We need a bench-top turbo pumping station: a turbo pump, its dry backing pump and the controls in one unit. It's for labs that pump small, clean chambers and can't have oil vapour near their samples. Chambers are up to 200 mm across and 5 kg, and hang from the station by a KF50 port, with a KF25 port for a gauge that needs 5 V. Some users will bolt a CF63 chamber straight onto the turbo pump and bake that joint at 120 °C. Our standard foreline hose is KF16 at the turbo end and KF25 at the other, and the labs' exhaust line is KF16.

I want 60 l/s of nitrogen at the turbo's inlet, 80 l/min from the backing pump, and below 1e-7 mbar in a clean chamber. With its own cords it must fit a bench bay 500 mm wide and 650 deep. People load samples sitting down, so keep the centre of the KF50 port under 450 mm from the bench. Keep it under 40 kg for two people, and let one person carry off the backing pump for service. It runs on 220 V, 50 Hz, at no more than 600 W, in rooms from 5 to 35 °C. After power-on, one control should start the whole sequence. If the power fails, air mustn't run back through the backing pump. If the rotor seizes at speed, the turbo must stay bolted down.

We'll build 500 a year. We're a vacuum-pump maker with our own machining, sheet-metal and welding. Tools for the two pumps can be shared with our larger lines, but anything special to this station has to do without dedicated tools. Our lathe can't cut grooves in an end face.

---

**Where two pumps fit in one bay**

The backing pump is the bulky item, so I place it first. I choose a scroll pump. A diaphragm pump is simpler, but its valves stop lifting at around a millibar, and a small turbo compresses hydrogen poorly. I want the foreline well below that.

With its covers the scroll pump is 379 mm long and its cowling 236 mm across. Side by side with the turbo, across the bay, it doesn't fit: 379, plus 114 for the CF63 flange and 45 for the cord's loop, is 538 mm against 500. Under the turbo it puts the KF50 port too high: 10 for feet, 236 for the cowling, 144.5 for the turbo and 88 up to the port's axis make about 480 mm against 450. So it lies across the rear of a low base, with the turbo upright in front. The port's axis is then at 386 mm.

The chamber hangs beside the cowling, which sets the depth. The port's axis and the scroll's are 243 mm apart, seen from the side. Less the cowling's 118 mm radius, that leaves room for a chamber 250 mm across. The base comes out at 315 x 445 mm.

**A base without tools**

A moulded housing would need its own tool, so the base is two folded pans of 2 mm DC01 steel, powder coated, that meet at half height. The shop needs one bend radius and holes clear of the bends. Everything heavy bolts to the upper pan; the tray takes the supply, relay and mains sockets. A 4 mm doubler under the turbo spreads the chamber's pull and a rotor crash over the deck.

**The turbo**

For 60 l/s through a CF63 inlet I take five bladed rows, 67.2 mm across, at 80,000 rpm. Tip speed is π x 0.0672 x 80,000/60 = 281 m/s. A full disc of that size sees 0.83 x 2,810 x 281² = 185 MPa at its bore, against a yield of about 500 for cold aluminium 7075-T6; heat and the notches at the blade roots are still to be worked out. Blade angles fall from 44° at the inlet to 12°. Blades alone would need many more rows to exhaust at foreline pressure, so four plain discs follow, running 0.3 mm from spiral-grooved stators.

The rotor is one piece, turned and then milled on five axes. The blade counts leave about 2.1 mm between blades at every root, so one 2 mm cutter does all five rows. The bladed stators are punched and lanced in halves, on a tool that our larger lines can share. Spacer rings hold them, and a wave spring clamps the stack.

Magnetic bearings would need sensors and electronics of their own. I use two greased ceramic ball bearings, floating in O-rings and preloaded by a 25 N spring. A cup stops the spindle after it sinks 0.15 mm, half the disc gap.

The envelope is 304L with a CF63 knife edge. As the lathe can't groove a face, the knife is milled in rings. The tee is special to this station, so it is sawn tube, a turned cone and turned flanges, TIG welded, with like walls at the butt seams. It bolts on over a copper gasket.

**The scroll**

The wraps are chains of half circles at 18 mm pitch, 18 mm high, with a 5 mm orbit. The two outer crescents average 5 mm wide over a last turn of π x (54 + 63) = 368 mm. That gives 66 cm³ an orbit, or 96 l/min at 1,450 rpm. Three idler cranks of the same throw keep the orbiting scroll from turning. PTFE tip seals on sponge backings close the 0.15 mm tip gap; the flanks are set to run clear.

Pumping down from air is the hard moment for power. A second spring valve lets the pockets empty a turn early while inlet pressure is high, so a 250 W motor should do. It is a stock single-phase motor, driving through a keyed hub with three rubber bushes.

Both scrolls are milled from 6061 and hard anodised, with channels wider than the cutter. The frame is sand cast in A356, with draft and machining stock on its seats. The cowling and motor cover are moulded in PC-ABS, since larger lines can share those tools; they ask for an even wall and draft. The pump stands on four rubber mounts, and a steel handle sits beside its inlet. A second grip, cut from the rails' 20 x 15 mm aluminium bar, stands 27 mm off the cowling on two posts. Its M8 screws also hold the cowling.

**One control, and a power cut**

The rocker breaker wakes the controller; one turn of the selector starts the rest. The scroll runs first. After 15 s a 24 V valve at its inlet opens and the turbo ramps up. A spring shuts that valve when power goes. The valve, motors, bearings, fans, supply, switches, O-rings and screws are bought at catalogue sizes.

**Order of assembly**

1. Wash the vacuum parts; weld and leak-test the tee.
2. Shrink the motor stator into the turbo body, fit the spindle, draw the warm rotor on with its nut, close the bottom and trim the balance.
3. Build up the stators and bolt on the envelope from below.
4. Drop the bearings into the warm scroll frame, fit the crankshaft, slide in the orbiting scroll with its idlers and choose shims for the tip gap. Then add the seals, fixed scroll and motor.
5. Bolt both pumps to the deck, fit the controls and covers, and wire them.
6. Wire the tray, close the base, and make the last joints through the rack opening before the blank panel goes on.
7. Bolt on the tee; test earth, insulation, tightness and pump-down.

**Check against the brief**

- Bay: met. About 465 mm wide and 575 deep, from the selector knob to the rear cord's loop, without chamber, gauge or hoses, against 500 x 650. The mains cord isn't drawn; a 55 mm plug leaves it 120 mm to bend.
- Port height: met, 386 mm.
- Ports: met. KF50 and KF25 on the tee, CF63 under it, KF16 to KF25 for the foreline, KF16 exhaust.
- Chamber: a 200 mm chamber clears the cowling by 25 mm, but the foreline hose's way past it is to be tested. A 5 kg chamber centred 190 mm from the turbo's axis gives 9.3 N·m, or about 120 N on the worst of the four M5 deck bolts. The deck's give is to be tested.
- Mass: about 34.5 kg as an estimate, to be weighed.
- Carrying the backing pump: to be tested, with both hands. It weighs 192 N, or 19.6 kg, and the reach over the base decides whether one person can lift that; the handle's 25 x 5 mm section, 60 mm from the load, sees 11.5 N·m / 104 mm³ = 111 MPa, against 355 for S355. I estimate the motor's 7.6 kg about 80 mm to one side of its flange and the other 12 kg about 48 mm to the other. So the pump balances close to the flange, some 60 mm from the middle of the handle, and by the handle alone it would hang head down and could fall on someone's feet. The inlet's clamp and hose leave no room for a grip above the balance point, so the other hand takes the grip at the cowling, 280 mm from the first, with 192 x 60/280 = 41 N. Even the whole 192 N, 90 mm out on two posts, is 8.6 N·m on each, or 8.6 N·m / 178 mm³ = 48 MPa. At the foot of the cowling's sleeves it is 100 MPa, where screws tightened to 10 N·m press with 158 MPa, less their nylon patches' drag. The grip's own 41 N gives 21 MPa, so in use the joints stay shut. The leads of the isolation valve and the head fan share one in-line plug behind the pump; without it they would have to be freed at the controller.
- 60 l/s: to be tested. I estimate about 69.
- 80 l/min: 96 swept; leakage is to be tested.
- 1e-7 mbar: to be tested. The tee's rubber-sealed ends limit it to about 1e-8.
- Oil vapour: to be tested. Neither pump holds oil, but both have greased bearings, so I'll look for grease in the chamber's residual gas.
- Bake at 120 °C: to be tested.
- 600 W: to be tested. I estimate 450.
- 220 V, 50 Hz: to be tested. The scroll's 230 V motor must still start and pump down from air at 4% less.
- 5 to 35 °C: to be tested. The cowling's 72 air holes total only 20 cm², so I'll watch the scroll's temperature at 35 °C, and add holes if it runs hot.
- Start by one control: to be tested. The selector, relay and valve are wired for it, but the controller's firmware is still to be written.
- Power cut: the valve shuts by spring; its tightness is to be tested.
- Gauge supply: to be tested. A USB socket is wired to the controller board for 5 V at 0.5 A.
- Seized rotor: to be tested. I estimate up to 460 N·m. That is 1.9 kN on each of six M4 envelope screws and 3.0 kN on each of four M5 deck bolts, about 240 MPa at either thread root. Before that test, the screws' class, preload and uneven sharing must be worked out.

One more weak spot stays open. The scroll's flank gap is 0.1 mm after anodising, and I expect play, position error and heat to use about 0.09 of it. That is a guess, so the sum must be done before release, and the gap widened if the wraps can touch. The rest is upkeep: tip seals need changing about once a year, the copper gasket serves once, and the turbo must come back to us for bearings.

design.py (build123d, millimetres) builds the pieces and their assembly, and ends with product, the parts list, where each made piece names the folder of its shop programs. Its other words: bodies: what moves as one, the first standing still; joins: how the copies of a body hold; joints: a tree, each at 0 in the pose drawn; stops: copies that meet at the end of a range; loops: pins that close a linkage; springs: their two ends; order: each copy with the way it comes from, and how far; show: about six seconds of the product at work; yearly: how many are made in a year; spec: the ratings, loads, sizes and flows of such a product; harnesses: wires and cables with their ends, holds and runs, cut to length; tolerances: datums, sizes and fits that matter, by piece. Part 1 of 3:

FILE: design.py
"""Bench turbo pumping station: a turbomolecular pump, a dry scroll pump and their controller on a sheet-steel base."""
from math import cos, pi, radians, sin, sqrt, tan

from build123d import *


CUT, FOOTED = Mode.SUBTRACT, (Align.CENTER, Align.MIN)
PITCH = {3: 0.5, 4: 0.7, 5: 0.8, 6: 1, 8: 1.25}
CLEAR = {3: 3.4, 4: 4.5, 5: 5.5, 6: 6.6, 8: 9}
NUTS = {3: (5.5, 2.4), 4: (7, 3.2), 6: (10, 5.2)}  # across flats, height
KF = {16: (30, 17.2), 25: (40, 26.2), 50: (75, 52.2)}  # ISO 2861: rim, recess
KF_RIM, KF_RECESS, KF_TAPER, KF_WEB = 3, 2.5, tan(radians(15)), 3.9
CF_D, CF_T, CF_CIRCLE, CF_WALL, CF_KNIFE = 114, 17.5, 92.2, 82.5, 77.2  # CF63, ISO 3669
CF_TIP, CF_FLOOR, CF_SLOPE, LEAK_GROOVE = 0.65, 1.2, tan(radians(20)), (2.5, 0.6)
SQUEEZED = 0.75  # depth of an O-ring's seat, in cords
PRESS, TIGHT, PUSH = 0.04, 0.005, 0.008  # interference of pressed pieces and of k5 journals; play of g5 journals
FINE, STUB = 1, 7  # pitch and length of the fittings' threads
KF16_NIPPLE, KF25_NIPPLE = (16, 16, 20, 10), (25, 24, 28, 18)  # flange, thread, tube, bore

# Base
WIDTH, DEPTH, SHEET, FOOT_H, SEAM, DECK = 315, 445, 2, 10, 81, 152
INSET, LINK, LINK_T, SIDE_SCREW_Z = 24, 30, 4, 75
DOUBLER, CLINCH_HOLE = (170, 140), 4.2
RACK_W, RACK_H, RACK_Z, PANEL_T, FOIL_T = 106.5, 128.5, 80, 2, 0.5  # quarter rack, 3U
OPENING, WINDOW, WINDOW_Y, KEY, LAMP_Y = (208, 106), (64, 16), 25, (11, 9), -19
BOARD, BOARD_T, BOARD_GAP, HEADER = (96, 100), 1.6, 12, (-13, 15.5)
ROCKER_CUT, INLET_CUT, OUTLET_CUT = (22, 40), (27.5, 32), (32.5, 25)
BRACKET_T, BRACKET_W, BRACKET_X, BRACKET_H, FAN_Z = 1.5, 65, -96, 66, 34.5
FAN_T, GUARD_WIRE, FAN_PITCH = 25, 1.6, {60: 50, 92: 82.5}

# Turbo pump: z from its underside. It pumps turning anticlockwise, seen from the inlet.
TURBO_Y, TURBO_H, BODY_D, BODY_H, BODY_TOP, FLAT = 102, 144.5, 91.5, 64.5, 78, 43
BAND_D, BAND_TOP, BAND_GROOVE, ENVELOPE_D = 92, 88, (91, 68.5, 70), 80
OUTLET_Z, OUTLET_REACH, SOCKET_Z, SOCKET_ANGLE, VENT_Z, VENT_SEAT = 37.5, 58.5, 50, -45, 80.5, 45
FLATS = (0, SOCKET_ANGLE, 180)
FLUTE_W, FLUTE_DEPTH = 2.5, 3
FLUTES = {side: (-30, -25, -14, -10, -6, -2, 12, 16) for side in (-90, 90)}  # offsets on each side
STACK_D, NEST_D, NEST, STACK_BORE, ROTOR_D, HUB_D, VENT_NOTCH = 75, 71, 1.9, 68, 67.2, 26, (3, 1)
DRAG_STAGES, DRAG_H, DRAG_BORE, DISC_D, DISC_T, DISC_GAP = 4, 5.5, 30, 64, 1.5, 0.3
SPIRALS, SPIRAL_PITCH, SPIRAL_W, SPIRAL_DEPTH, SPIRAL_SWEEPS = 8, 5, 4, 1.2, (45, 45, 45, 45, 30)
CHANNEL_R, CHANNEL_W, CHANNEL_DEPTH = 29, 10, 3
ROW_PITCH, ROW_H, ROW_GAP, BLADE_T, STATOR_T, STATOR_BORE, STATOR_TIP, SPLIT = 8, 3.4, 0.8, 0.6, 0.4, HUB_D + 1, 33.5, 0.4
ROWS = [(12, 12, 25), (20, 20, 25), (28, 24, 22), (36, 26, 19), (44, 28, 17)]  # upward: angle, blades, root radius
STATORS = {"lower": (28, 16, 22, 5.3), "upper": (42, 14.5, 18, 3.8)}  # angle, spacing, root radius, chord
MOTOR_BORE, LID_D, LID_T, SPINDLE_BEARINGS, MOTOR_Z, NUT_Z = 40, 66, 5, (10, 69), (20, 42), 112
MOTOR_ROOM, SPINDLE_SEAT, CUP_FLOOR, SINK = 62, 19.1, 7.5, 0.15  # the bearings float in O-rings; the spindle can sink by half a disc gap
ROTOR_BORES, ROTOR_GRIP, LAND, PULLER, SHAFT_KEY = (7.5, 6.5), 0.03, 5, (18, 10), 4  # puller thread: size, length
LAND_TOP, SCREW_SEAT = 70, 31.5
BODY_GROOVES = (STACK_D - 4 * SQUEEZED, 66, 68.7), (NEST_D - 4 * SQUEEZED, 70.8, 73.5)  # diameter, from, to
LID_GROOVE = MOTOR_BORE - 4 * SQUEEZED, 8, 10.7
DISC_ROOM, DRAG_TOP = DISC_T + 2 * DISC_GAP, BODY_TOP + DRAG_STAGES * DRAG_H
STACK_TOP = DRAG_TOP + len(ROWS) * ROW_PITCH
DISC_Z = [BODY_TOP + k * DRAG_H + DISC_GAP for k in range(DRAG_STAGES)]
STATOR_Z = [DRAG_TOP + (k + 1) * ROW_PITCH - STATOR_T for k in range(len(ROWS))]
ROW_Z = [z - ROW_GAP - ROW_H for z in STATOR_Z]
ROTOR_NOSE, ROTOR_TOP = SPINDLE_BEARINGS[1] + 6, ROW_Z[-1] + ROW_H

# Inlet tee: z from the CF face. The user clamps the chamber to it, and a foreline hose between the two pumps.
TUBE_D, TUBE_WALL, TEE_H, NECK_Z, NECK_EAR, BRANCH_D = 50, 1.5, 88, 5, 6, 46
RUN, CONE_L, CONE_END, WIDE_L, NARROW_L = (-79, 64), 88, 27, 12, 13

# Scroll pump: z along its axis from the motor flange, y up, x to the rear. It pumps turning clockwise, seen from the cowling.
PUMP_AT = (30, 330, 302)
FRAME_D, CAVITY_D, JOINT, LEDGE, WELL, WELL_D, POCKET_D, POCKET = 214, 173, 82, 58, 50, 102, 95, 21.5
SPIGOT_D, MOTOR_CIRCLE, MOTOR_SHAFT, KEYWAY = 110, 130, 14, (5, 9.3)  # IEC 60072 frame 71, flange FF130; DIN 6885 keyway: width, reach
RIM_Z, PAD_Y, PAD_X, PAD_END, INLET_Z, INLET_L, VALVE_Y, VALVE_SEAT = 62, 95, (-40, 36), 58, 28, 14, 78, 20
CLAMP_FLAT, PRY_SLOT = 5, (10, 2)
MAIN_SEAT, CRANK_SEAT, IDLER_SEAT = 46.95, 31.96, 21.97  # C4 bearings drop in at 120 C, and are still gripped at 95 C
QUILL, DRIVE_HUB, HUB_PLAY, DRIVE_Z, PIN_CIRCLE, PIN_D, BUSH_D, PLUG_SEAT = (20, 32), (58, 10), 0.02, 1.5, 40, 5, 12, 5.5
THROW, WRAP_PITCH, WRAP_H, WRAP_HALVES, FLANK_GAP, TIP_GAP = 5, 18, 18, 7, 0.125, 0.15  # 66 cm3 an orbit; anodising takes 0.025 off each gap
WRAP_T, TIP_SEAL, BACKING, SHIM = WRAP_PITCH / 2 - THROW, 2, 1.4, 0.5  # the backing is squeezed from 2; shims set the tip gap
SEAL_GROOVE = TIP_SEAL + BACKING - TIP_GAP
PLATE_D, PLATE_BACK, IDLER_R, IDLER_W, MAIN_Z, MAIN_W = 160, 65, 66, 11, 30, 16
WEIGHTS = {"front": (47.5, 25, 12, 30, WELL + 1), "rear": (41, 27, 8, 24, 12.5)}  # radius, hub radius, thickness, bore, z
COLLAR, WEIGHT_SEATS, CRANK_END = MAIN_Z + MAIN_W, [hole + PRESS for *_, hole, _ in WEIGHTS.values()], WEIGHTS["rear"][-1]
RING_GROOVE, RING_W = 186.5, 3.4
CLIP_GROOVE, SHAFT_GROOVE = (49.5, COLLAR, COLLAR + 1.85), (23.9, MAIN_Z - 1.3, MAIN_Z)  # DIN 472 and 471
SCROLL_BACK, FIN_TOP, FIN_PITCH, FIN_GAP, PASSAGE_Z, SIDE_FLAT, SEAT_Z, LIFT = 108, 128, 13, 10, 115, 104, 106, 3
CHAMBER_D, CAP_D, CAP_Z, SEAT_D, BLOW_OFF_D, PASSAGE_L, EXHAUST_KEY = 34, 56, 124, 8, 3.5, 76, 10.1
SHELL, COVER_END, COVER_R, SKIRT_W, SKIRT_Y, SHELF_Y, COVER_FAN_Y = 3, -193, (88, 92), 122, -105, -82, 15
COWL_RIM, COWL_STEP, COWL_FACE, COWL_TIP, COWL_FAN_Z = 60, 140, 168, 186, 134
METER_CUT, PILLAR_L, BALLAST_HOLE, BALLAST_FLATS, EXHAUST_HOLE, SLEEVE_D, PILOT = (36, 24), 40, 20, 12, 32, 11, 2.8
MOTOR_END, TERMINAL_BOX = COVER_END + 2 * SHELL + PILLAR_L, 90
MOUNT_D, MOUNT_H, SOLE, SOLE_T, RAIL, RAIL_SPAN, RAIL_X, RAIL_BOLT_X, CRADLE_T = 20, 15, (210, 184), 10, (20, 15), 160, (-112, 70), (-86, 50), 4
HANDLE_W, HANDLE_T, HANDLE_H, HANDLE_L, HANDLE_POST = 25, 5, 32, 144, 44
GRIP_L, GRIP_POST, GRIP_SINK = 172, 78, 9  # the posts leave room for fingers before the cowling
SOLE_Z = DECK + MOUNT_H
RAIL_TOP = SOLE_Z + SOLE_T + RAIL[1]


def facing(origin, z, x=None):
    return Plane(origin, x_dir=x, z_dir=z).location


def radial(angle, r, z):
    return Rot(0, 0, angle) * Pos(r, 0, z) * Rot(0, 90, 0)


def around(d, count, start=0, z=0):
    return [Rot(0, 0, start + 360 / count * k) * Pos(d / 2, 0, z) for k in range(count)]


def corners(dx, dy, place=Pos()):
    return [place * Pos(i * dx / 2, j * dy / 2) for i in (-1, 1) for j in (-1, 1)]


# Places: z points out of the face that takes the part
UP, DOWN, LEFT, RIGHT, FRONT, REAR = (0, 0, 1), (0, 0, -1), (-1, 0, 0), (1, 0, 0), (0, -1, 0), (0, 1, 0)
FLIP = Rot(180, 0, 0)
BRACKET = Pos(0, TURBO_Y, DECK)
TURBO = BRACKET * Pos(0, 0, BRACKET_T)
TEE = TURBO * Pos(0, 0, TURBO_H)
TEE_AXIS = TEE * facing((0, 0, TEE_H), RIGHT, REAR)
PUMP = facing(PUMP_AT, RIGHT, REAR)
PANEL, BLANK = (facing((side * RACK_W / 2, 0, RACK_Z), FRONT, RIGHT) for side in (-1, 1))
PANEL_HOLES, BOARD_HOLES, KEYS = corners(92, 120), corners(88, 92), corners(21, 21, Pos(0, -22))
SELECTOR, ROCKER = facing((-134, 0, 101), FRONT, RIGHT), facing((133, 0, 110), FRONT, RIGHT)
MAINS_INLET, PUMP_OUTLET = (facing((x, DEPTH, 45), REAR, LEFT) for x in (110, -130))
HEAD_GLAND, LOOM_GLAND = (facing((x, DEPTH, 105), REAR, LEFT) for x in (37, -95))
CORD_D, LEAD_D, TURBO_CABLE_D, LOOM_D, PAIR_D, PLUG_L = 7, 4.5, 8, 12.5, 9, 52
TIE_MOUNTS = [*[Pos(x, y, FOOT_H + SHEET) for x, y in ((110, 330), (110, 130), (60, 110), (-100, 130), (-100, 250))], Pos(-50, 385, FOOT_H + SHEET) * Rot(0, 0, 90),
              *[Pos(x, y, DECK - SHEET - under) * FLIP for x, y, under in ((-90, 320, 0), (-75, 225, 0), (-60, 130, LINK_T), (25, 330, 0), (15, 225, 0), (0, 110, LINK_T))]]
EARTH_STUDS = [*[Pos(x, y, FOOT_H) for x, y in ((60, 385), (70, 300), (-85, 340), (80, 45))], Pos(65, 50, DECK - SHEET) * FLIP]  # inlet, supply, pump, and both ends of the deck's bond
EARTH_SEATS = [p * Pos(0, 0, t) for p, t in zip(EARTH_STUDS, 4 * [SHEET] + [LINK_T])]
SUPPLY, RELAY = Pos(-20, 190, FOOT_H + SHEET), Pos(10, 300, FOOT_H + SHEET)
SUPPLY_HOLES, RELAY_HOLES = corners(105, 77), [Pos(x, 0) for x in (-23.8, 23.8)]
FEET = corners(WIDTH - 50, DEPTH - 60, Pos(0, DEPTH / 2, FOOT_H))
SIDE_SCREWS = [facing((side * WIDTH / 2, y, SIDE_SCREW_Z), (side, 0, 0), (0, side, 0)) for side in (-1, 1) for y in (INSET, DEPTH - INSET)]
TURBO_FAN = facing((BRACKET_X, 0, FAN_Z), LEFT, FRONT)
GROMMET = facing((-62, BRACKET_W / 2, 19), REAR, LEFT)
TURBO_BOLTS, LID_SCREWS = [p * FLIP for p in around(76, 4, 21.5)], [p * FLIP for p in around(54, 4, 45, LID_T)]
ENVELOPE_SCREWS = [p * FLIP for p in around(82, 6, 36.5, SCREW_SEAT)]  # they lie between flats and flutes, and hold a rotor crash
OUTLET, SOCKET, VENT = radial(0, FLAT, OUTLET_Z), radial(SOCKET_ANGLE, FLAT, SOCKET_Z), radial(180, VENT_SEAT, VENT_Z)
SOCKET_HOLES, CF_HOLES, SPARE_HOLES = corners(19.8, 19.8), around(CF_CIRCLE, 8, 22.5), around(100, 3, 90)
SOLE_AT = Pos(-30, PUMP_AT[1], SOLE_Z)
MOUNTS = corners(176, 116)
RAIL_BOLTS = [Pos(x, PUMP_AT[1] + side * RAIL_SPAN / 2, RAIL_TOP + CRADLE_T) for x in RAIL_BOLT_X for side in (-1, 1)]
IDLERS = [Pos(p.position) for p in around(2 * IDLER_R, 3, 30)]
IDLER_PLUGS = [p * Pos(0, 0, PLUG_SEAT) * FLIP for p in IDLERS]
MOTOR_BOLTS = [p * FLIP for p in around(MOTOR_CIRCLE, 4, 45)]
DRIVE_PINS, SET_SCREW = around(PIN_CIRCLE, 3, 60), radial(0, DRIVE_HUB[0] / 2, DRIVE_HUB[1] / 2)
HALF_TURN, PRY_SLOTS = Rot(0, 0, 180), around(FRAME_D - 4, 2, 28, JOINT)
SCROLL_BOLTS, DOWELS = corners(146, 140), [Rot(0, 0, a) * Pos(101, 0, JOINT) for a in (20, 190)]
INLET, VALVE = facing((0, PAD_Y, INLET_Z), (0, 1, 0), LEFT), facing((PAD_X[1], VALVE_Y, INLET_Z), RIGHT, (0, 1, 0))
SUCTION, CLIP = Pos(22, VALVE_Y - 1, LEDGE), radial(0, 93, INLET_Z - 7)
HANDLE_SCREWS = [Pos(x, -19) for x in (-28, 28)]
DISCHARGE, CHAMBER, BLOW_OFF = (Pos(k * WRAP_PITCH / 4, 0, CAP_Z) for k in (1, 3, 5))
POPPETS = {"exhaust valve": DISCHARGE, "blow-off valve": BLOW_OFF}
CAP_SCREWS, COWL_BOLTS = around(CAP_D - 9, 4, 45), around(176, 3, 30, FIN_TOP)
GRIP_AT = Pos(0, COWL_BOLTS[0].position.Y, FIN_TOP + SHELL + 1 + GRIP_POST + RAIL[1] / 2)
EXHAUST, BALLAST = radial(0, SIDE_FLAT, PASSAGE_Z), radial(180, SIDE_FLAT, PASSAGE_Z) * Pos(0, 13)
BLEED, BLEED_D = Pos(-2.75 * WRAP_PITCH, BALLAST.position.Y, JOINT + WRAP_H), 1.2  # about 10 l/min with the plug out
COVER_FAN, METER = Pos(0, COVER_FAN_Y, COVER_END) * FLIP, Pos(32, -63, COVER_END) * FLIP
PILLARS = [Pos(-56, COVER_FAN_Y), Pos(56, COVER_FAN_Y), Pos(0, -63)]
CORD_PLUG = Pos(-6, -94, MOTOR_END) * FLIP
ACCESSORY_PLUG = facing((-104, 214, 183), LEFT, FRONT)


# Features
def rod(d, z0, z1, mode=Mode.ADD):
    with Locations((0, 0, (z0 + z1) / 2)):
        Cylinder(d / 2, abs(z1 - z0), mode=mode)


def bore(d, z0, z1):
    rod(d, z0, z1, CUT)


def slab(dx, dy, z0, z1, x=0, y=0, mode=Mode.ADD):
    with Locations((x, y, (z0 + z1) / 2)):
        Box(dx, dy, abs(z1 - z0), mode=mode)


def hexagon(flats, z0, z1, mode=Mode.ADD):
    with BuildSketch(Plane.XY.offset(z0)) as section:
        RegularPolygon(flats / 2, 6, major_radius=False)
    extrude(section.sketch, z1 - z0, mode=mode)


def turned(*points, mode=Mode.ADD):
    """Revolves a half section given as (diameter, z)."""
    with BuildSketch(Plane.XZ) as half:
        Polygon(*[(d / 2, z) for d, z in points], align=None)
    revolve(half.sketch, Axis.Z, mode=mode)


def groove(d, z0, z1, outside=100):
    turned((d, z0), (outside, z0), (outside, z1), (d, z1), mode=CUT)


def tapped(d, depth):
    bore(d, -depth, 0)
    bore(round(d - PITCH[d], 1), -depth - 3 * PITCH[d], 0)


def countersunk(d, top):
    """ISO 10642 seat, through to z = 0."""
    with Locations((0, 0, top)):
        CounterSinkHole(CLEAR[d] / 2, 1.12 * d, top, 90)


def ring_seat(d, cord):
    """Diameter and depth of the recess for a face O-ring round a hole."""
    return d + 2 * cord + 1.2, SQUEEZED * cord


def port(d, depth, cord=2):
    """Fine-threaded port with its O-ring seat."""
    seat, deep = ring_seat(d, cord)
    bore(seat, -deep, 0)
    bore(d, -STUB - 1.5, 0)
    bore(d - FINE, -depth, 0)


def kf_flange(size, tube, inside, length):
    """KF flange on a tube that starts at z = 0; its face looks up."""
    rim, recess = KF[size]
    back = length - KF_RIM
    turned((inside, 0), (tube, 0), (tube, back - (rim - tube) / 2 * KF_TAPER), (rim, back), (rim, length),
           (recess, length), (recess, length - KF_RECESS), (inside, length - KF_RECESS))


def knife_edge(face, way):
    """CF63 gasket recess and leak-test grooves in a face that looks up (1) or down (-1)."""
    root = CF_TIP + (CF_WALL - 2 - CF_KNIFE) / 2 * CF_SLOPE  # the flank ends in a flat one cutter wide
    section = [(0, 0), (CF_WALL, 0), (CF_WALL, root), (CF_WALL - 2, root), (CF_KNIFE, CF_TIP), (CF_KNIFE - 0.4, CF_FLOOR), (0, CF_FLOOR)]
    turned(*[(d, face - way * deep) for d, deep in section], mode=CUT)
    slab(LEAK_GROOVE[0], CF_D, face, face - way * LEAK_GROOVE[1], mode=CUT)


def channel(plane, width, height, length, t):
    """Sheet bent to a U; the inside radius is one thickness."""
    with BuildSketch(plane) as section:
        RectangleRounded(width, 3 * height, 2 * t, align=FOOTED)
        offset(amount=-t, mode=CUT)
        Rectangle(width, height, align=FOOTED, mode=Mode.INTERSECT)
    extrude(section.sketch, length / 2, both=True)


def arc_slot(r, start, sweep, width):
    with BuildSketch() as slot:
        with BuildLine(mode=Mode.PRIVATE):
            middle = CenterArc((0, 0), r, start, sweep)
        SlotArc(middle, width)
    return slot.sketch


# Base
def base_half(floor, way):
    """A folded pan from its floor to the seam, with its share of the rack opening."""
    with BuildPart() as pan:
        for across, wide, long in ((RIGHT, WIDTH, DEPTH), (REAR, DEPTH, WIDTH)):
            plane = Plane((0, DEPTH / 2, floor), across, Vector(across).cross(Vector(0, 0, way)))
            channel(plane, wide, abs(SEAM - floor), long - 4 * SHEET, SHEET)
        for side in (-1, 1):  # the walls close the corners
            slab(WIDTH, SHEET, floor + 2 * way * SHEET, SEAM, y=(DEPTH + side * (DEPTH - SHEET)) / 2)
            slab(SHEET, DEPTH - 2 * SHEET - 0.4, floor + 2 * way * SHEET, SEAM, side * (WIDTH - SHEET) / 2, DEPTH / 2)
        slab(OPENING[0], 2 * SHEET, RACK_Z - OPENING[1] / 2, RACK_Z + OPENING[1] / 2, mode=CUT)
        with Locations(PANEL, BLANK), Locations(PANEL_HOLES):
            bore(CLINCH_HOLE, -SHEET, 0)
    return pan.part


def make_tray():
    with BuildPart() as tray:
        add(base_half(FOOT_H, 1))
        with Locations(SIDE_SCREWS):
            bore(CLEAR[4], -SHEET, 0)
        with Locations(FEET):
            bore(CLEAR[6], 0, SHEET)
        with Locations(*EARTH_STUDS[:-1], *[RELAY * p for p in RELAY_HOLES]):
            bore(4, -SHEET, SHEET)
        with Locations(SUPPLY), Locations(SUPPLY_HOLES):
            bore(CLEAR[3], -SHEET, 0)
        for place, cut_out in ((MAINS_INLET, INLET_CUT), (PUMP_OUTLET, OUTLET_CUT)):
            with Locations(place):
                slab(*cut_out, -SHEET, 0, mode=CUT)
        with BuildSketch(Plane((-55, 60, FOOT_H + SHEET)), Plane((-55, DEPTH, 45), LEFT, REAR)):  # air slots
            with GridLocations(10, 0, 9, 1):
                SlotOverall(36, 4, rotation=90)
        extrude(amount=-SHEET, mode=CUT)
    return tray.part


def make_cover():
    with BuildPart() as cover:
        add(base_half(DECK, -1))
        spare = corners(WIDTH - 2 * INSET, DEPTH - 2 * INSET, Pos(0, DEPTH / 2, DECK))[:2] + [Pos(100, 345, DECK)]
        for d, places in ((4, spare), (6, [BRACKET * p for p in SPARE_HOLES]), (CLEAR[5], [BRACKET * p for p in TURBO_BOLTS]),
                          (CLEAR[6], [SOLE_AT * Pos(0, 0, -MOUNT_H) * p for p in MOUNTS]), (22.3, [SELECTOR]), (20.3, [HEAD_GLAND]), (25.3, [LOOM_GLAND])):
            with Locations(places):
                bore(d, -SHEET, SHEET)
        with Locations(SELECTOR):  # IEC 60947-5-1 key notch
            slab(3.2, 4, -SHEET, 0, y=11, mode=CUT)
        with Locations(ROCKER):
            slab(*ROCKER_CUT, -SHEET, 0, mode=CUT)
    return cover.part


def make_link():
    with BuildPart() as link:
        with BuildSketch(), Locations((0, -8)):
            RectangleRounded(LINK, LINK + 4, 3, align=FOOTED)
        extrude(amount=LINK_T)
        bore(4, 0, LINK_T)
    return link.part


def make_doubler():  # spreads a push on the tee, or a rotor crash, over the deck
    with BuildPart() as doubler:
        with BuildSketch():
            RectangleRounded(*DOUBLER, 20)
        extrude(amount=LINK_T)
        with Locations(*TURBO_BOLTS, *SPARE_HOLES):
            Hole(3)
        with Locations(BRACKET.inverse() * EARTH_STUDS[-1]):
            bore(4, -20, 0)
    return doubler.part


def rack_plate(t, controls):
    with BuildPart() as plate:
        with BuildSketch():
            RectangleRounded(RACK_W - 0.4, RACK_H, 1)
            with Locations(PANEL_HOLES):
                Circle(2, mode=CUT)
            if controls:
                with Locations((0, WINDOW_Y)):
                    RectangleRounded(*WINDOW, 1, mode=CUT)
                with Locations(KEYS):
                    RectangleRounded(KEY[0] + 1, KEY[1] + 1, 1, mode=CUT)
                with Locations((0, LAMP_Y)):
                    Circle(1.7, mode=CUT)
        extrude(amount=t)
    return plate.part


def make_blank_panel():
    return rack_plate(PANEL_T + FOIL_T, False)


def make_overlay():
    return rack_plate(FOIL_T, True)


def make_controller_panel():
    with BuildPart() as panel:
        add(rack_plate(PANEL_T, True))
        with Locations(BOARD_HOLES):
            bore(CLINCH_HOLE, 0, PANEL_T)
    return panel.part


def make_controller_board():
    with BuildPart() as board:
        slab(*BOARD, 0, BOARD_T)
        with Locations(BOARD_HOLES):
            bore(3.2, 0, BOARD_T)
    return board.part


def make_fan_bracket():
    t, x = BRACKET_T, BRACKET_X
    with BuildPart() as bracket:
        channel(Plane.XZ, -2 * x, BRACKET_H, BRACKET_W - 4 * t, t)
        split(bisect_by=Plane.YZ, keep=Keep.BOTTOM)
        slab(t, BRACKET_W, 3 * t, BRACKET_H, x + t / 2)
        rod(BODY_D, 0, t)
        channel(Plane.YZ.offset(x + 29), BRACKET_W, 32, 26, t)  # cheeks
        for side in (-1, 1):
            slab(14, t, 20, 32, x + 9, side * (BRACKET_W - t) / 2)
        fillet(bracket.edges().filter_by(Axis.X).group_by(Axis.Z)[-1], 3)
        with Locations(TURBO_BOLTS):
            bore(CLEAR[5], -t, 0)
        with Locations(GROMMET):
            bore(8, -t, 0)
        with Locations(TURBO_FAN):
            bore(55, -t, 0)
            with Locations(fan_holes(60)):
                bore(CLEAR[3], -t, 0)
    return bracket.part


# Turbo pump
def flute_floor(across):
    return sqrt(BODY_D ** 2 / 4 - across ** 2) - FLUTE_DEPTH


def damper_groove(bearing_z):
    return 21.3, bearing_z + 2, bearing_z + 4


def make_turbo_body():
    land, pilot = STACK_D - 0.05, NEST_D - 0.08
    with BuildPart() as body:
        turned((0, 0), (BODY_D - 1, 0), (BODY_D, 0.5), (BODY_D, BODY_H - 0.5), (BODY_D - 1, BODY_H), (land, BODY_H),
               (land, LAND_TOP), (pilot, LAND_TOP), (pilot, BODY_TOP), (0, BODY_TOP))
        for seat in BODY_GROOVES:
            groove(*seat)
        bore(LID_D + 0.4, 0, LID_T)
        turned((0, LID_T), (MOTOR_BORE + 1, LID_T), (MOTOR_BORE, LID_T + 1), (MOTOR_BORE, MOTOR_Z[1]), (0, MOTOR_Z[1]), mode=CUT)
        bore(36, 0, MOTOR_ROOM)
        bore(SPINDLE_SEAT, 0, SPINDLE_BEARINGS[1] + 6)
        bore(*damper_groove(SPINDLE_BEARINGS[1]))
        bore(15, 0, BODY_TOP)
        with Locations([radial(angle, FLAT, BODY_H / 2) for angle in FLATS]):
            slab(BODY_H, 40, 0, 5, mode=CUT)
        for side, offsets in FLUTES.items():
            with Locations([radial(side, flute_floor(u), BODY_H / 2 - 3) * Pos(0, u) for u in offsets]):
                slab(BODY_H, FLUTE_W, 0, 10, mode=CUT)
                with Locations((-BODY_H / 2, 0)):
                    bore(FLUTE_W, 0, 10)
        groove(2 * CHANNEL_R - CHANNEL_W, BODY_TOP - CHANNEL_DEPTH, BODY_TOP, 2 * CHANNEL_R + CHANNEL_W)  # collects the gas for the outlet
        with Locations((CHANNEL_R, 0)):
            bore(8, OUTLET_Z - 4, BODY_TOP)
        with Locations(OUTLET):
            port(16, 15)
        with Locations(SOCKET):
            seat, deep = ring_seat(14, 2)
            bore(seat, -deep, 0)
            bore(14, -30, 0)
            with Locations(SOCKET_HOLES):
                tapped(3, 7)
        with Locations(TURBO_BOLTS):
            tapped(5, 10)
        with Locations(LID_SCREWS):
            tapped(4, 9)
        with Locations(ENVELOPE_SCREWS):
            bore(7.5, 0, SCREW_SEAT)
            bore(CLEAR[4], SCREW_SEAT - BODY_H, 0)
    return body.part


def make_bottom_cover():
    spigot, top = MOTOR_BORE - 0.03, SPINDLE_BEARINGS[0] + 7
    with BuildPart() as lid:
        turned((0, 0.3), (LID_D, 0.3), (LID_D, LID_T), (spigot, LID_T), (spigot, top - 1), (spigot - 1, top), (0, top))
        groove(*LID_GROOVE)
        bore(SPINDLE_SEAT, CUP_FLOOR, top)
        bore(*damper_groove(SPINDLE_BEARINGS[0]))
        with Locations(LID_SCREWS):
            countersunk(4, LID_T - 0.3)
    return lid.part


def make_spring_cup():  # passes the preload to the outer ring; its boss lands on the bottom cover before the discs can touch
    top, seat = SPINDLE_BEARINGS[0], CUP_FLOOR + 1
    with BuildPart() as cup:
        rod(15, CUP_FLOOR + SINK, seat)
        rod(SPINDLE_SEAT - 0.2, seat, top)
        bore(16, top - 0.5, top)
        bore(8, CUP_FLOOR, top)
    return cup.part


def make_envelope():
    rim, neck = BODY_H, TURBO_H - CF_T
    with BuildPart() as envelope:
        turned((STACK_D + 1, rim), (BAND_D - 1, rim), (BAND_D, rim + 0.5), (BAND_D, BAND_TOP), (ENVELOPE_D, BAND_TOP + 3), (ENVELOPE_D, neck),
               (CF_D - 1.6, neck), (CF_D, neck + 0.8), (CF_D, TURBO_H - 0.8), (CF_D - 1.6, TURBO_H), (STACK_BORE, TURBO_H),
               (STACK_BORE, STACK_TOP), (STACK_D, STACK_TOP), (STACK_D, rim + 1.3))
        with Locations(ENVELOPE_SCREWS), Locations((0, 0, SCREW_SEAT - rim)):
            tapped(4, 8.5)
        knife_edge(TURBO_H, 1)
        with Locations(CF_HOLES):
            bore(8, neck, TURBO_H)
        groove(*BAND_GROOVE)
        with Locations(VENT):
            seat, deep = ring_seat(5, 1.5)
            bore(15, 0, 2)
            bore(seat, -deep, 0)
            bore(5, -6, 0)
            bore(4.5, -9, 0)
    return envelope.part


def blade(angle, root):
    chord = (ROW_H - 0.1 - BLADE_T * cos(radians(angle))) / sin(radians(angle))
    with BuildPart() as plate:
        with BuildSketch(Plane.YZ.offset(root - 3)), Locations((0, ROW_H / 2)):
            Rectangle(chord, BLADE_T, rotation=angle)
        extrude(amount=ROTOR_D / 2)
        rod(ROTOR_D, 0, ROW_H, Mode.INTERSECT)
    return plate.part


def make_rotor():  # it slides on to within one land of its place, and the nut draws it home; a puller screws into the top
    nose, top = ROTOR_NOSE, ROTOR_TOP
    with BuildPart() as rotor:
        rod(11, nose, top)
        rod(HUB_D, DISC_Z[0], top)
        for z in DISC_Z:
            rod(DISC_D, z, z + DISC_T)
        for z, (angle, count, root) in zip(ROW_Z, ROWS):
            rod(2 * root, z, z + ROW_H)
            one = blade(angle, root)
            with Locations(around(0, count, z=z)):
                add(one)
        bore(ROTOR_BORES[0], nose, NUT_Z - 2 * LAND)
        bore(ROTOR_BORES[1], nose, top)
        bore(PULLER[0] - FINE, NUT_Z, top)
        bore(PULLER[0], top - PULLER[1], top)
    return rotor.part


def make_turbo_shaft():  # a key in its lower end holds it against the nut
    (low, high), journal, tip = SPINDLE_BEARINGS, 8 + TIGHT, NUT_Z + 2 * LAND
    lower, upper = (d + ROTOR_GRIP for d in ROTOR_BORES)
    with BuildPart() as shaft:
        turned((0, low), (7, low), (journal, low + 0.5), (journal, low + 6), (10, low + 6), (10, high), (journal, high), (journal, ROTOR_NOSE - 0.5),
               (lower, ROTOR_NOSE - 0.5), (lower, ROTOR_NOSE + LAND), (upper, ROTOR_NOSE + LAND + 2), (upper, NUT_Z - LAND), (6, NUT_Z - LAND + 1),
               (6, tip - 0.5), (5, tip), (0, tip))
        bore(SHAFT_KEY, low, low + 6)
        hexagon(SHAFT_KEY + 0.05, low, low + 4, CUT)
    return shaft.part


def half_ring(outside, inside, height, gap=0):
    with BuildSketch() as half:
        Circle(outside / 2)
        Circle(inside / 2, mode=CUT)
        split(bisect_by=Plane.ZX.offset(gap / 2))
    extrude(half.sketch, height)


def drag_spirals():
    """Middle lines of the grooves that run outward anticlockwise: involutes of a regular polygon."""
    corners_at = around(SPIRAL_PITCH / sin(pi / SPIRALS), SPIRALS, 90 + 180 / SPIRALS)
    with BuildLine(mode=Mode.PRIVATE) as line:
        for k, sweep in enumerate(SPIRAL_SWEEPS):
            CenterArc(corners_at[k].position, (k + 2) * SPIRAL_PITCH, 360 / SPIRALS * k, sweep)
    return [p * line.wire() for p in around(0, SPIRALS)]


def make_drag_stator():  # the disc above drags the gas inward, the disc below outward; the pair works at any angle
    grooves = [Face(line.offset_2d(SPIRAL_W / 2)) for line in drag_spirals()]
    with BuildPart() as stator:
        half_ring(NEST_D + PRESS, DRAG_BORE, DRAG_H)
        bore(STACK_BORE, 0, DISC_ROOM)
        for face, into in ((Pos(0, 0, DISC_ROOM), UP), (Pos(0, 0, DRAG_H) * FLIP, DOWN)):
            for outline in grooves:
                extrude(face * outline, SPIRAL_DEPTH, dir=into, mode=CUT)
    return stator.part


def stator_blades(kind):
    """Span, and the place of each lanced blade: x is radial, and the blade rises toward +y, against the rotor's turning."""
    _, spacing, root, _ = STATORS[kind]
    span, count = STATOR_TIP - root, int(180 / spacing)
    return span, [Rot(0, 0, 90 + spacing * (k - (count - 1) / 2)) * Pos(root + span / 2, 0) * Rot(0, 0, 180) for k in range(count)]


def bladed_stator(kind):
    (angle, _, _, chord), (span, places) = STATORS[kind], stator_blades(kind)
    with BuildPart() as stator:
        half_ring(NEST_D, STATOR_BORE, STATOR_T, SPLIT)
        with Locations(places):
            slab(span, chord, 0, STATOR_T, mode=CUT)
            with Locations(Pos(0, -chord / 2, STATOR_T / 2) * Rot(angle, 0, 0)):
                slab(span - 0.1, chord + 0.1, -STATOR_T / 2, STATOR_T / 2, y=chord / 2 - 0.05)
    return stator.part


def make_lower_stator():
    return bladed_stator("lower")


def make_upper_stator():
    return bladed_stator("upper")


def sleeve(inside, outside, length):
    with BuildPart() as ring:
        rod(outside, 0, length)
        bore(inside, 0, length)
    return ring.part


def make_drag_sleeve():  # goes on warm, and shuts the drag stators' splits as it cools
    top, outside = DRAG_TOP - NEST - STATOR_T, STACK_D - 1
    with BuildPart() as tube:
        turned((NEST_D + 0.6, LAND_TOP), (outside, LAND_TOP), (outside, top), (NEST_D, top), (NEST_D, LAND_TOP + 0.8))
    return tube.part


def make_spacer_ring():  # its skirt holds the stator halves and nests on the ring below; the notch lets the vent air in
    top = ROW_PITCH - STATOR_T
    with BuildPart() as ring:
        rod(STACK_D - 0.2, -NEST, top - NEST)
        rod(NEST_D + PRESS, 0, top)
        bore(NEST_D + 0.1, -NEST, 0)
        bore(STACK_BORE, 0, top)
        slab(10, VENT_NOTCH[0], -NEST, VENT_NOTCH[1], x=-NEST_D / 2, mode=CUT)
    return ring.part


def threaded_stub(d):
    turned((0, 0), (d - 1.6, 0), (d - 1.6, -2), (d, -2), (d, 0.7 - STUB), (d - 1.4, -STUB), (0, -STUB))


def nipple(size, thread, tube, inside, length, key=None):
    """KF fitting that screws into a port, by two spanner flats on its collar or by a hexagon key in its bore."""
    with BuildPart() as fitting:
        rod(thread + 10, 0, 4)
        if not key:
            slab(thread + 10, thread + 8, 0, 4, mode=Mode.INTERSECT)
        threaded_stub(thread)
        kf_flange(size, tube, inside, length)
        bore(inside, -STUB, length)
        if key:
            hexagon(key, -STUB, length, CUT)
    return fitting.part


def make_outlet_nipple():
    return nipple(*KF16_NIPPLE, OUTLET_REACH - FLAT)


def make_vent_screw():
    with BuildPart() as screw:
        turned((0, -5), (4.4, -5), (5, -4.7), (5, -1.1), (4.2, -1.1), (4.2, 0), (12, 0), (12, 2), (14, 3), (14, 12), (12, 13), (0, 13))
        slab(2, 5, -5, -1, x=3.1, mode=CUT)  # air passes along this flat
    return screw.part


# Inlet tee
def make_tee_flange():
    inside, seam = TUBE_D - 2 * TUBE_WALL, CF_T / 2
    with BuildPart() as flange:
        turned((inside, 0), (CF_D - 1.6, 0), (CF_D, 0.8), (CF_D, seam - 0.45), (CF_D - 1, seam - 0.45), (CF_D - 1, seam + 0.45), (CF_D, seam + 0.45),
               (CF_D, CF_T - 0.8), (CF_D - 1.6, CF_T), (inside, CF_T))
        bore(TUBE_D + 0.1, NECK_Z, CF_T)
        bore(66, CF_T - 6, CF_T)
        knife_edge(0, -1)
        with Locations(CF_HOLES):
            bore(8.4, 0, CF_T)
    return flange.part


def make_tee_neck():
    with BuildPart() as neck:
        add(sleeve(TUBE_D - 2 * TUBE_WALL, TUBE_D, TEE_H - NECK_Z - NECK_EAR))
        with Locations(radial(0, 0, TEE_H - NECK_Z)):
            bore(TUBE_D, -TUBE_D, TUBE_D)
    return neck.part


def make_tee_run():
    with BuildPart() as run:
        rod(TUBE_D, *RUN)
        bore(TUBE_D - 2 * TUBE_WALL, *RUN)
        with Locations(radial(-90, 0, 0)):
            bore(BRANCH_D, 0, TUBE_D)
    return run.part


def make_tee_cone():
    with BuildPart() as cone:
        turned((TUBE_D - 2 * TUBE_WALL, 0), (TUBE_D, 0), (CONE_END, CONE_L), (CONE_END - 2 * TUBE_WALL, CONE_L))
    return cone.part


def weld_flange(size, tube, length):
    with BuildPart() as flange:
        kf_flange(size, tube, tube - 2 * TUBE_WALL, length)
    return flange.part


def make_kf50_flange():
    return weld_flange(50, TUBE_D, WIDE_L)


def make_kf25_flange():
    return weld_flange(25, CONE_END, NARROW_L)


# Scroll pump
def spiral(halves, first=0):
    """Middle line of the orbiting wrap: the involute of a line, which is a chain of half circles."""
    with BuildLine() as line:
        for k in range(first, int(halves + 0.99)):
            CenterArc(((-1) ** (k + 1) * WRAP_PITCH / 4, 0), (k + 1) * WRAP_PITCH / 2, 180 * (k % 2), 180 * min(1, halves - k))
    return line.wire()


def spiral_band(width, halves=WRAP_HALVES):
    with BuildSketch() as band:
        make_face(spiral(halves).offset_2d(width / 2).edges())
    return band.sketch


def frame_casting(stock=0):
    """The frame as cast, with this stock on the faces that are machined."""
    with BuildPart() as casting:
        turned((0, -2), (187, -2), (FRAME_D - 14, RIM_Z - 7), (FRAME_D + 1.5 * stock, RIM_Z + 0.75 * stock), (FRAME_D + 2 * stock, JOINT + stock), (0, JOINT + stock))
        with BuildSketch(Plane.XY.offset(-2)), Locations((sum(PAD_X) / 2, PAD_Y - 18)):  # inlet block
            RectangleRounded(PAD_X[1] - PAD_X[0] + 2, 40, 3)
        extrude(amount=RIM_Z + 2, taper=-1.5)
        split(bisect_by=Plane.XY.offset(-stock))
        split(bisect_by=Plane((0, PAD_Y + CLAMP_FLAT + stock, JOINT), z_dir=(0, -1, stock / 100)))  # room to open the clamp
        for angle in (-10, 190):  # cored pockets
            extrude(Pos(0, 0, -4) * arc_slot(72, angle - 15, 30, 28), 46, taper=3, mode=CUT)
    return casting.part


def make_frame():
    with BuildPart() as frame:
        add(frame_casting())
        for d, z0, z1 in ((CAVITY_D, LEDGE, JOINT), (WELL_D, WELL, JOINT), (MAIN_SEAT, MAIN_Z, JOINT), CLIP_GROOVE,
                          (36, POCKET, JOINT), (40, 0, POCKET + 7), (POCKET_D, 0, POCKET), (SPIGOT_D, 0, 4)):
            bore(d, z0, z1)
        groove(RING_GROOVE - RING_W, JOINT - 2.5 * SQUEEZED, JOINT, RING_GROOVE + RING_W)
        slab(FRAME_D, 20, 0, PAD_END, y=PAD_Y + 10, mode=CUT)
        with Locations(IDLERS):
            bore(IDLER_SEAT, LEDGE - IDLER_W, LEDGE)
            bore(17, LEDGE - IDLER_W - 1.5, LEDGE)
        with Locations(IDLER_PLUGS):  # the way to the idlers' screws
            bore(18, 0, PLUG_SEAT)
            bore(12, -15, 0)
            bore(10.5, PLUG_SEAT - LEDGE, 0)
        with Locations(INLET):
            port(24, 23)
            with Locations(HANDLE_SCREWS):
                tapped(5, 9)
        with Locations(VALVE):
            bore(36, 0, 60)
            port(20, VALVE_SEAT)
            bore(10, -PAD_X[1], 0)
        with Locations(SUCTION):
            bore(10, INLET_Z - LEDGE, 0)
        with Locations(MOTOR_BOLTS):
            tapped(8, 14)
        with Locations(CLIP):  # seat of the cable clip
            slab(20, 70, 0, 6, x=-3, mode=CUT)
            bore(4, -10, 0)
        with Locations((0, 0, JOINT)), Locations(SCROLL_BOLTS):
            tapped(5, 10.5)
        with Locations(DOWELS):
            bore(4, -8, 0)
    return frame.part


def fin_gaps():
    """(x0, x1, y) of the middle line of each gap between fins; the gaps spare the bosses and the ballast passage."""
    bosses = sorted([(*tuple(p.position)[:2], 9) for p in COWL_BOLTS] + [(CHAMBER.position.X, 0, CAP_D / 2 + 1)])
    gaps = []
    for y in [side * (18 + FIN_PITCH * k) for side in (-1, 1) for k in range(7)]:
        reach = sqrt((FRAME_D / 2 + FIN_GAP) ** 2 - y ** 2)
        ends = [-reach]
        for bx, by, r in bosses:
            if abs(y - by) < r + FIN_GAP / 2:
                half = max(sqrt((r + FIN_GAP / 2) ** 2 - (y - by) ** 2), FIN_GAP / 2 + 2)
                ends += [bx - half, bx + half]
        ends.append(reach)
        gaps += [(x0, x1, y) for x0, x1 in zip(ends[::2], ends[1::2]) if x1 > 0 or abs(y - BALLAST.position.Y) > FIN_GAP]
    return gaps


SEAL_HALVES = WRAP_HALVES - 0.015  # a seal ends 3 short of its groove, to grow when warm
SUCTION_HALVES = WRAP_HALVES + 0.15  # the channel runs on past the wrap's end, into the suction pocket
SUCTION_POCKET, SUCTION_D, SUCTION_NOTCH = Rot(0, 0, 208) * Pos(74.5, 0), 24, 18


def make_fixed_scroll():
    floor = JOINT + WRAP_H
    with BuildPart() as scroll:
        rod(FRAME_D, JOINT, FIN_TOP)
        extrude(Pos(0, 0, JOINT) * spiral_band(WRAP_PITCH - WRAP_T, SUCTION_HALVES), WRAP_H, dir=UP, mode=CUT)
        extrude(Pos(0, 0, JOINT) * Rot(0, 0, 180) * spiral_band(TIP_SEAL), SEAL_GROOVE, dir=UP, mode=CUT)
        with Locations(SUCTION_POCKET):
            bore(SUCTION_D, JOINT, floor)
        with BuildSketch(Plane.XY.offset(SCROLL_BACK)):
            for x0, x1, y in fin_gaps():
                with Locations(((x0 + x1) / 2, y)):
                    SlotCenterToCenter(x1 - x0, FIN_GAP)
        extrude(amount=FIN_TOP - SCROLL_BACK, mode=CUT)
        with Locations(CHAMBER):
            seat, deep = ring_seat(CHAMBER_D, 2)
            bore(CAP_D + 8, 0, FIN_TOP - CAP_Z)
            bore(seat, -deep, 0)
            bore(CHAMBER_D, SEAT_Z - CAP_Z, 0)
            with Locations(CAP_SCREWS):
                tapped(3, 7)
        with Locations(DISCHARGE):
            bore(SEAT_D, floor - CAP_Z, 0)
        with Locations(BLOW_OFF):  # empties the pockets a turn early while the inlet pressure is high; narrower than the wrap
            bore(SEAT_D, floor + 3 - CAP_Z, 0)
            bore(BLOW_OFF_D, floor - CAP_Z, 0)
        with Locations(PRY_SLOTS):
            bore(PRY_SLOT[0], 0, PRY_SLOT[1])
            slab(10, PRY_SLOT[0], 0, PRY_SLOT[1], x=5, mode=CUT)
        with Locations(EXHAUST, BALLAST):
            slab(30, 80, 0, 5, mode=CUT)
        with Locations(EXHAUST):
            port(16, 14)
            bore(10, -PASSAGE_L, 0)
        with Locations(BALLAST):
            port(8, 58, 1.5)
        with Locations(BLEED):  # ballast bleed into a closed pocket
            bore(BLEED_D, 0, PASSAGE_Z - floor)
        with Locations(COWL_BOLTS):
            tapped(8, 15)
        with Locations(SCROLL_BOLTS):
            bore(CLEAR[5], JOINT, FIN_TOP)
        with Locations(DOWELS):
            bore(4.02, 0, 7)
    return scroll.part


def plate_pockets():
    return [arc_slot(50, angle - 22, 44, 50) for angle in (90, 210, 330)]


def make_orbiting_scroll():
    face, tip = JOINT - TIP_GAP, JOINT + WRAP_H - TIP_GAP
    with BuildPart() as scroll:
        rod(PLATE_D, PLATE_BACK, face)
        extrude(Pos(0, 0, face) * spiral_band(WRAP_T - 2 * FLANK_GAP), WRAP_H, dir=UP)
        extrude(Pos(0, 0, tip) * spiral_band(TIP_SEAL), SEAL_GROOVE, dir=DOWN, mode=CUT)
        with Locations(SUCTION_POCKET):  # keeps the suction open all through the orbit
            bore(SUCTION_NOTCH, PLATE_BACK, face)
        for pocket in plate_pockets():
            extrude(Pos(0, 0, PLATE_BACK) * pocket, 11, dir=UP, mode=CUT)
        with Locations((0, 0, PLATE_BACK)):
            bore(CRANK_SEAT, 0, 9)
            bore(26, 0, 10)
            with Locations(IDLERS):
                bore(IDLER_SEAT, 0, IDLER_W)
                bore(17, 0, IDLER_W + 1)
    return scroll.part


def tip_seal_outline(wider=0):
    with BuildSketch() as outline:
        add(spiral_band(TIP_SEAL - 0.2 + wider, SEAL_HALVES))
        with Locations([arc @ 0.5 for arc in spiral(WRAP_HALVES).edges()]):
            Circle((TIP_SEAL + PRESS + wider) / 2)
    return outline.sketch


def make_tip_seal():  # nibs keep it in its groove, lightly enough for the backing to lift it
    with BuildPart() as seal:
        extrude(tip_seal_outline(), TIP_SEAL, dir=UP)
    return seal.part


def make_seal_backing():  # presses the tip seal on the other scroll's floor
    with BuildPart() as backing:
        extrude(spiral_band(TIP_SEAL + PRESS, SEAL_HALVES), TIP_SEAL, dir=UP)
    return backing.part


def make_crankshaft():
    cheek, (front, rear) = PLATE_BACK - 2, WEIGHT_SEATS
    with BuildPart() as shaft:
        turned((0, CRANK_END), (23.4, CRANK_END), (rear, CRANK_END + 0.5), (rear, POCKET - 1), (25 + TIGHT, POCKET),
               (25 + TIGHT, COLLAR), (front, COLLAR), (front, cheek - 0.5), (29.5, cheek), (0, cheek))
        groove(*SHAFT_GROOVE)
        with Locations((THROW, 0)):  # the shoulder stays clear: the idlers alone set the scroll's plane
            rod(19, cheek, PLATE_BACK - 1)
            rod(15 - PUSH, cheek, PLATE_BACK + 9)
        chamfer(shaft.edges().sort_by(Axis.Z)[-1], 0.5)
        bore(QUILL[0], 0, QUILL[1])  # the motor's shaft and key run clear in it
    return shaft.part


def make_drive_hub():  # keyed to the motor; it drives the rear weight's pins through rubber bushes
    (across, thick), (key, reach) = DRIVE_HUB, KEYWAY
    with BuildPart() as hub:
        rod(across, 0, thick)
        bore(MOTOR_SHAFT + HUB_PLAY, 0, thick)
        slab(reach, key + HUB_PLAY, 0, thick, x=reach / 2, mode=CUT)
        with Locations(DRIVE_PINS):
            bore(BUSH_D, 0, thick)
        with Locations(SET_SCREW):
            bore(CLEAR[5], -10, 0)
            bore(5, reach - across / 2, 0)
    return hub.part


def make_idler_crank():
    gap, end = PLATE_BACK - LEDGE, 0.5 - IDLER_W
    with BuildPart() as crank:
        rod(8 - PUSH, end, SHIM)
        rod(11, SHIM, 1)
        rod(22, 1, gap - 1)
        with Locations((THROW, 0)):
            rod(11, gap - 1, gap)
            rod(8 + TIGHT, gap, gap + IDLER_W)
        ends = crank.edges().sort_by(Axis.Z)
        chamfer([ends[0], ends[-1]], 0.5)
        with Locations(Pos(0, 0, end) * FLIP):
            tapped(5, 8)
    return crank.part


def balance_weight(radius, hub, thick, hole, _, pins=()):
    with BuildPart() as weight:
        with BuildSketch() as outline:
            Circle(radius)
            split(bisect_by=Plane.YZ, keep=Keep.BOTTOM)
            Circle(hub)
            fillet(outline.vertices().filter_by(lambda v: abs(v.X) < 0.01), 3)
        extrude(amount=thick)
        bore(hole, 0, thick)
        for place in pins:
            with Locations(place):
                bore(PIN_D, 0, thick)
    return weight.part


def make_front_weight():
    return balance_weight(*WEIGHTS["front"])


def make_rear_weight():
    return balance_weight(*WEIGHTS["rear"], [HALF_TURN * p for p in DRIVE_PINS])


def make_poppet():
    with BuildPart() as poppet:
        rod(14, 0, 3)
        rod(4, 0, 14)
    return poppet.part


def make_valve_spring():
    return sleeve(8.8, 10, CAP_Z - SEAT_Z - 3)


def make_valve_cap():  # its bosses guide and stop the poppets
    stop = SEAT_Z + 3 + LIFT - CAP_Z
    with BuildPart() as cap:
        rod(CAP_D, 0, 4)
        with Locations([CHAMBER.inverse() * p for p in POPPETS.values()]):
            rod(8, stop, 0)
            bore(4.2, stop, 0)
        with Locations(CAP_SCREWS):
            countersunk(3, 4)
    return cap.part


def make_inlet_nipple():
    return nipple(*KF25_NIPPLE, INLET_L)


def make_exhaust_nipple():  # it is turned from outside the cowling
    return nipple(*KF16_NIPPLE, 26, EXHAUST_KEY)


def make_ballast_plug():
    with BuildPart() as plug:
        threaded_stub(8)
        rod(15, 0, 2)
        hexagon(BALLAST_FLATS, 2, 8)
    return plug.part

def make_handle():
    """Origin on the inlet's axis; the grip runs toward -y."""
    t, post = HANDLE_T, -HANDLE_POST
    with BuildPart() as handle:
        with BuildSketch(Plane.YZ):
            with BuildLine():
                FilletPolyline((-6, t / 2), (post, t / 2), (post, HANDLE_H - t / 2), (20 - HANDLE_L, HANDLE_H - t / 2), (-HANDLE_L, HANDLE_H - 9), radius=1.5 * t)
            trace(line_width=t)
        extrude(amount=36, both=True)
        with BuildSketch():
            Polygon((0, 0), (0, -160), (HANDLE_W / 2, -160), (HANDLE_W / 2, -30), (36, -26), (36, 0), align=None)
            mirror(about=Plane.YZ)
            Circle(18, mode=CUT)
        extrude(amount=HANDLE_H, mode=Mode.INTERSECT)
        with Locations(HANDLE_SCREWS):
            countersunk(5, t)
    return handle.part


def make_grip():  # for the other hand, beyond the balance point
    with BuildPart() as grip:
        with BuildSketch(Plane.YZ):
            RectangleRounded(*RAIL, 2.5)
        extrude(amount=GRIP_L / 2, both=True)
        with Locations([(p.position.X, 0) for p in COWL_BOLTS[:2]]):
            Hole(CLEAR[8] / 2)
            bore(14, RAIL[1] / 2 - GRIP_SINK, RAIL[1] / 2)
    return grip.part


def make_grip_post():
    return sleeve(8.4, 13, GRIP_POST)


def cover_body(inset):
    """The motor cover's outside, or with an inset the room in it."""
    with BuildPart() as body:
        for z, r in zip((COVER_END + inset, 0), COVER_R):
            with BuildSketch(Plane.XY.offset(z)) as section:
                with Locations(Rot(0, 0, -90)):
                    Circle(r - inset)
                Rectangle(SKIRT_W + 2 * (r - COVER_R[0] - inset), r + 40, align=(Align.CENTER, Align.MAX))
                fillet(section.vertices().filter_by(lambda v: -r < v.Y < -r / 2), 25 + inset)
        loft(ruled=True)
        fillet(body.edges().group_by(Axis.Z)[0].sort_by(Axis.Y)[1:], 9 - inset)
    return body.part


def cover_slots(side):
    with BuildPart() as slots:
        with BuildSketch(Plane.YZ), Locations((-55, -122)), GridLocations(0, 7, 1, 9):
            SlotOverall(24, 3.5)
        extrude(amount=side * 110)
    return slots.part


def cover_notches():
    with BuildPart() as notches:
        with BuildSketch(*[Plane(radial(90 + 16 * k, 80, 0)) for k in range(-3, 4)]):
            SlotOverall(20, 11)
        extrude(amount=20)
    return notches.part


def make_motor_cover():
    with BuildPart() as cover:
        add(cover_body(0))
        add([cover_body(SHELL), cover_slots(-1), cover_slots(1), cover_notches()], mode=CUT)
        with BuildSketch(Plane.YZ):  # open underneath, and stepped up over the cord
            Polygon((SKIRT_Y, 0), (-150, 0), (-150, COVER_END), (-87, COVER_END), (-88, COVER_END + 35), (SKIRT_Y + 3, COVER_END + 35), align=None)
        extrude(amount=100, both=True, mode=CUT)
        with BuildPart():  # a shelf keeps fingers from the fan and the mains leads
            with BuildSketch(Plane.XY.offset(COVER_END)), Locations((0, SHELF_Y)):
                Rectangle(2 * SKIRT_W, SHELL)
            extrude(amount=MOTOR_END + 30 - COVER_END, taper=0.6)
            with BuildSketch(Plane.XY.offset(MOTOR_END - 1)), Locations((0, SHELF_Y)):
                Rectangle(TERMINAL_BOX + 4, 4 * SHELL)
            extrude(amount=40, taper=-5, mode=CUT)
            add(cover_body(1), mode=Mode.INTERSECT)
        with Locations(PILLARS), Locations(Pos(0, 0, COVER_END + 2 * SHELL) * FLIP):
            rod(11, 0, SHELL)
            countersunk(5, 2 * SHELL)
        with Locations(METER):
            slab(*METER_CUT, -SHELL, 0, mode=CUT)
        with Locations(COVER_FAN):
            bore(89, -SHELL, 0)
            with Locations(fan_holes(92)):
                bore(CLEAR[4], -SHELL, 0)
    return cover.part


def cowl_body(inset):
    """The cowling's outside, or with an inset the room in it."""
    with BuildPart() as body:
        with BuildSketch(Plane.XZ) as section:
            Polygon((0, 0), (119.5, 0), (116, COWL_STEP), (103, COWL_STEP), (101, COWL_FACE), (80, COWL_FACE), (77, COWL_FACE - 10),
                    (69, COWL_FACE - 10), (56, COWL_FACE + 6), (25, COWL_TIP), (0, COWL_TIP), align=None)
            fillet(section.vertices().filter_by(lambda v: v.X > 0 and v.Y > 0), 4)
            mirror(about=Plane.YZ)
            if inset:
                offset(amount=-inset)
            split(bisect_by=Plane.YZ)
        revolve(axis=Axis.Z)
        with BuildSketch(Plane.XY.offset(115 - inset)), Locations((0, -85)):  # chin
            RectangleRounded(SKIRT_W - 2 * inset, 50 - 2 * inset, 5 - inset)
        extrude(amount=-60, taper=-1.5)
        split(bisect_by=Plane.XY.offset(COWL_RIM))
        with BuildSketch(Plane(BALLAST * Pos(0, 0, 9 - inset) * Rot(0, -1.5, 0))), Locations((-20, 0)):  # shallow channel from the ballast hole
            SlotCenterToCenter(40, BALLAST_HOLE + 1 + inset)
        extrude(amount=10, taper=-20, mode=CUT)
        with Locations(COWL_BOLTS), Locations((0, 0, SHELL - inset)):  # bolt wells
            Cone(7.5 + inset, 9 + inset, 50, align=(Align.CENTER, Align.CENTER, Align.MIN), mode=CUT)
    return body.part


def cowl_notch():  # room for the inlet clamp
    with BuildPart() as notch:
        with BuildSketch(Plane((0, 110, COWL_RIM))):
            Rectangle(78, 30)
        extrude(amount=12, taper=3)
    return notch.part
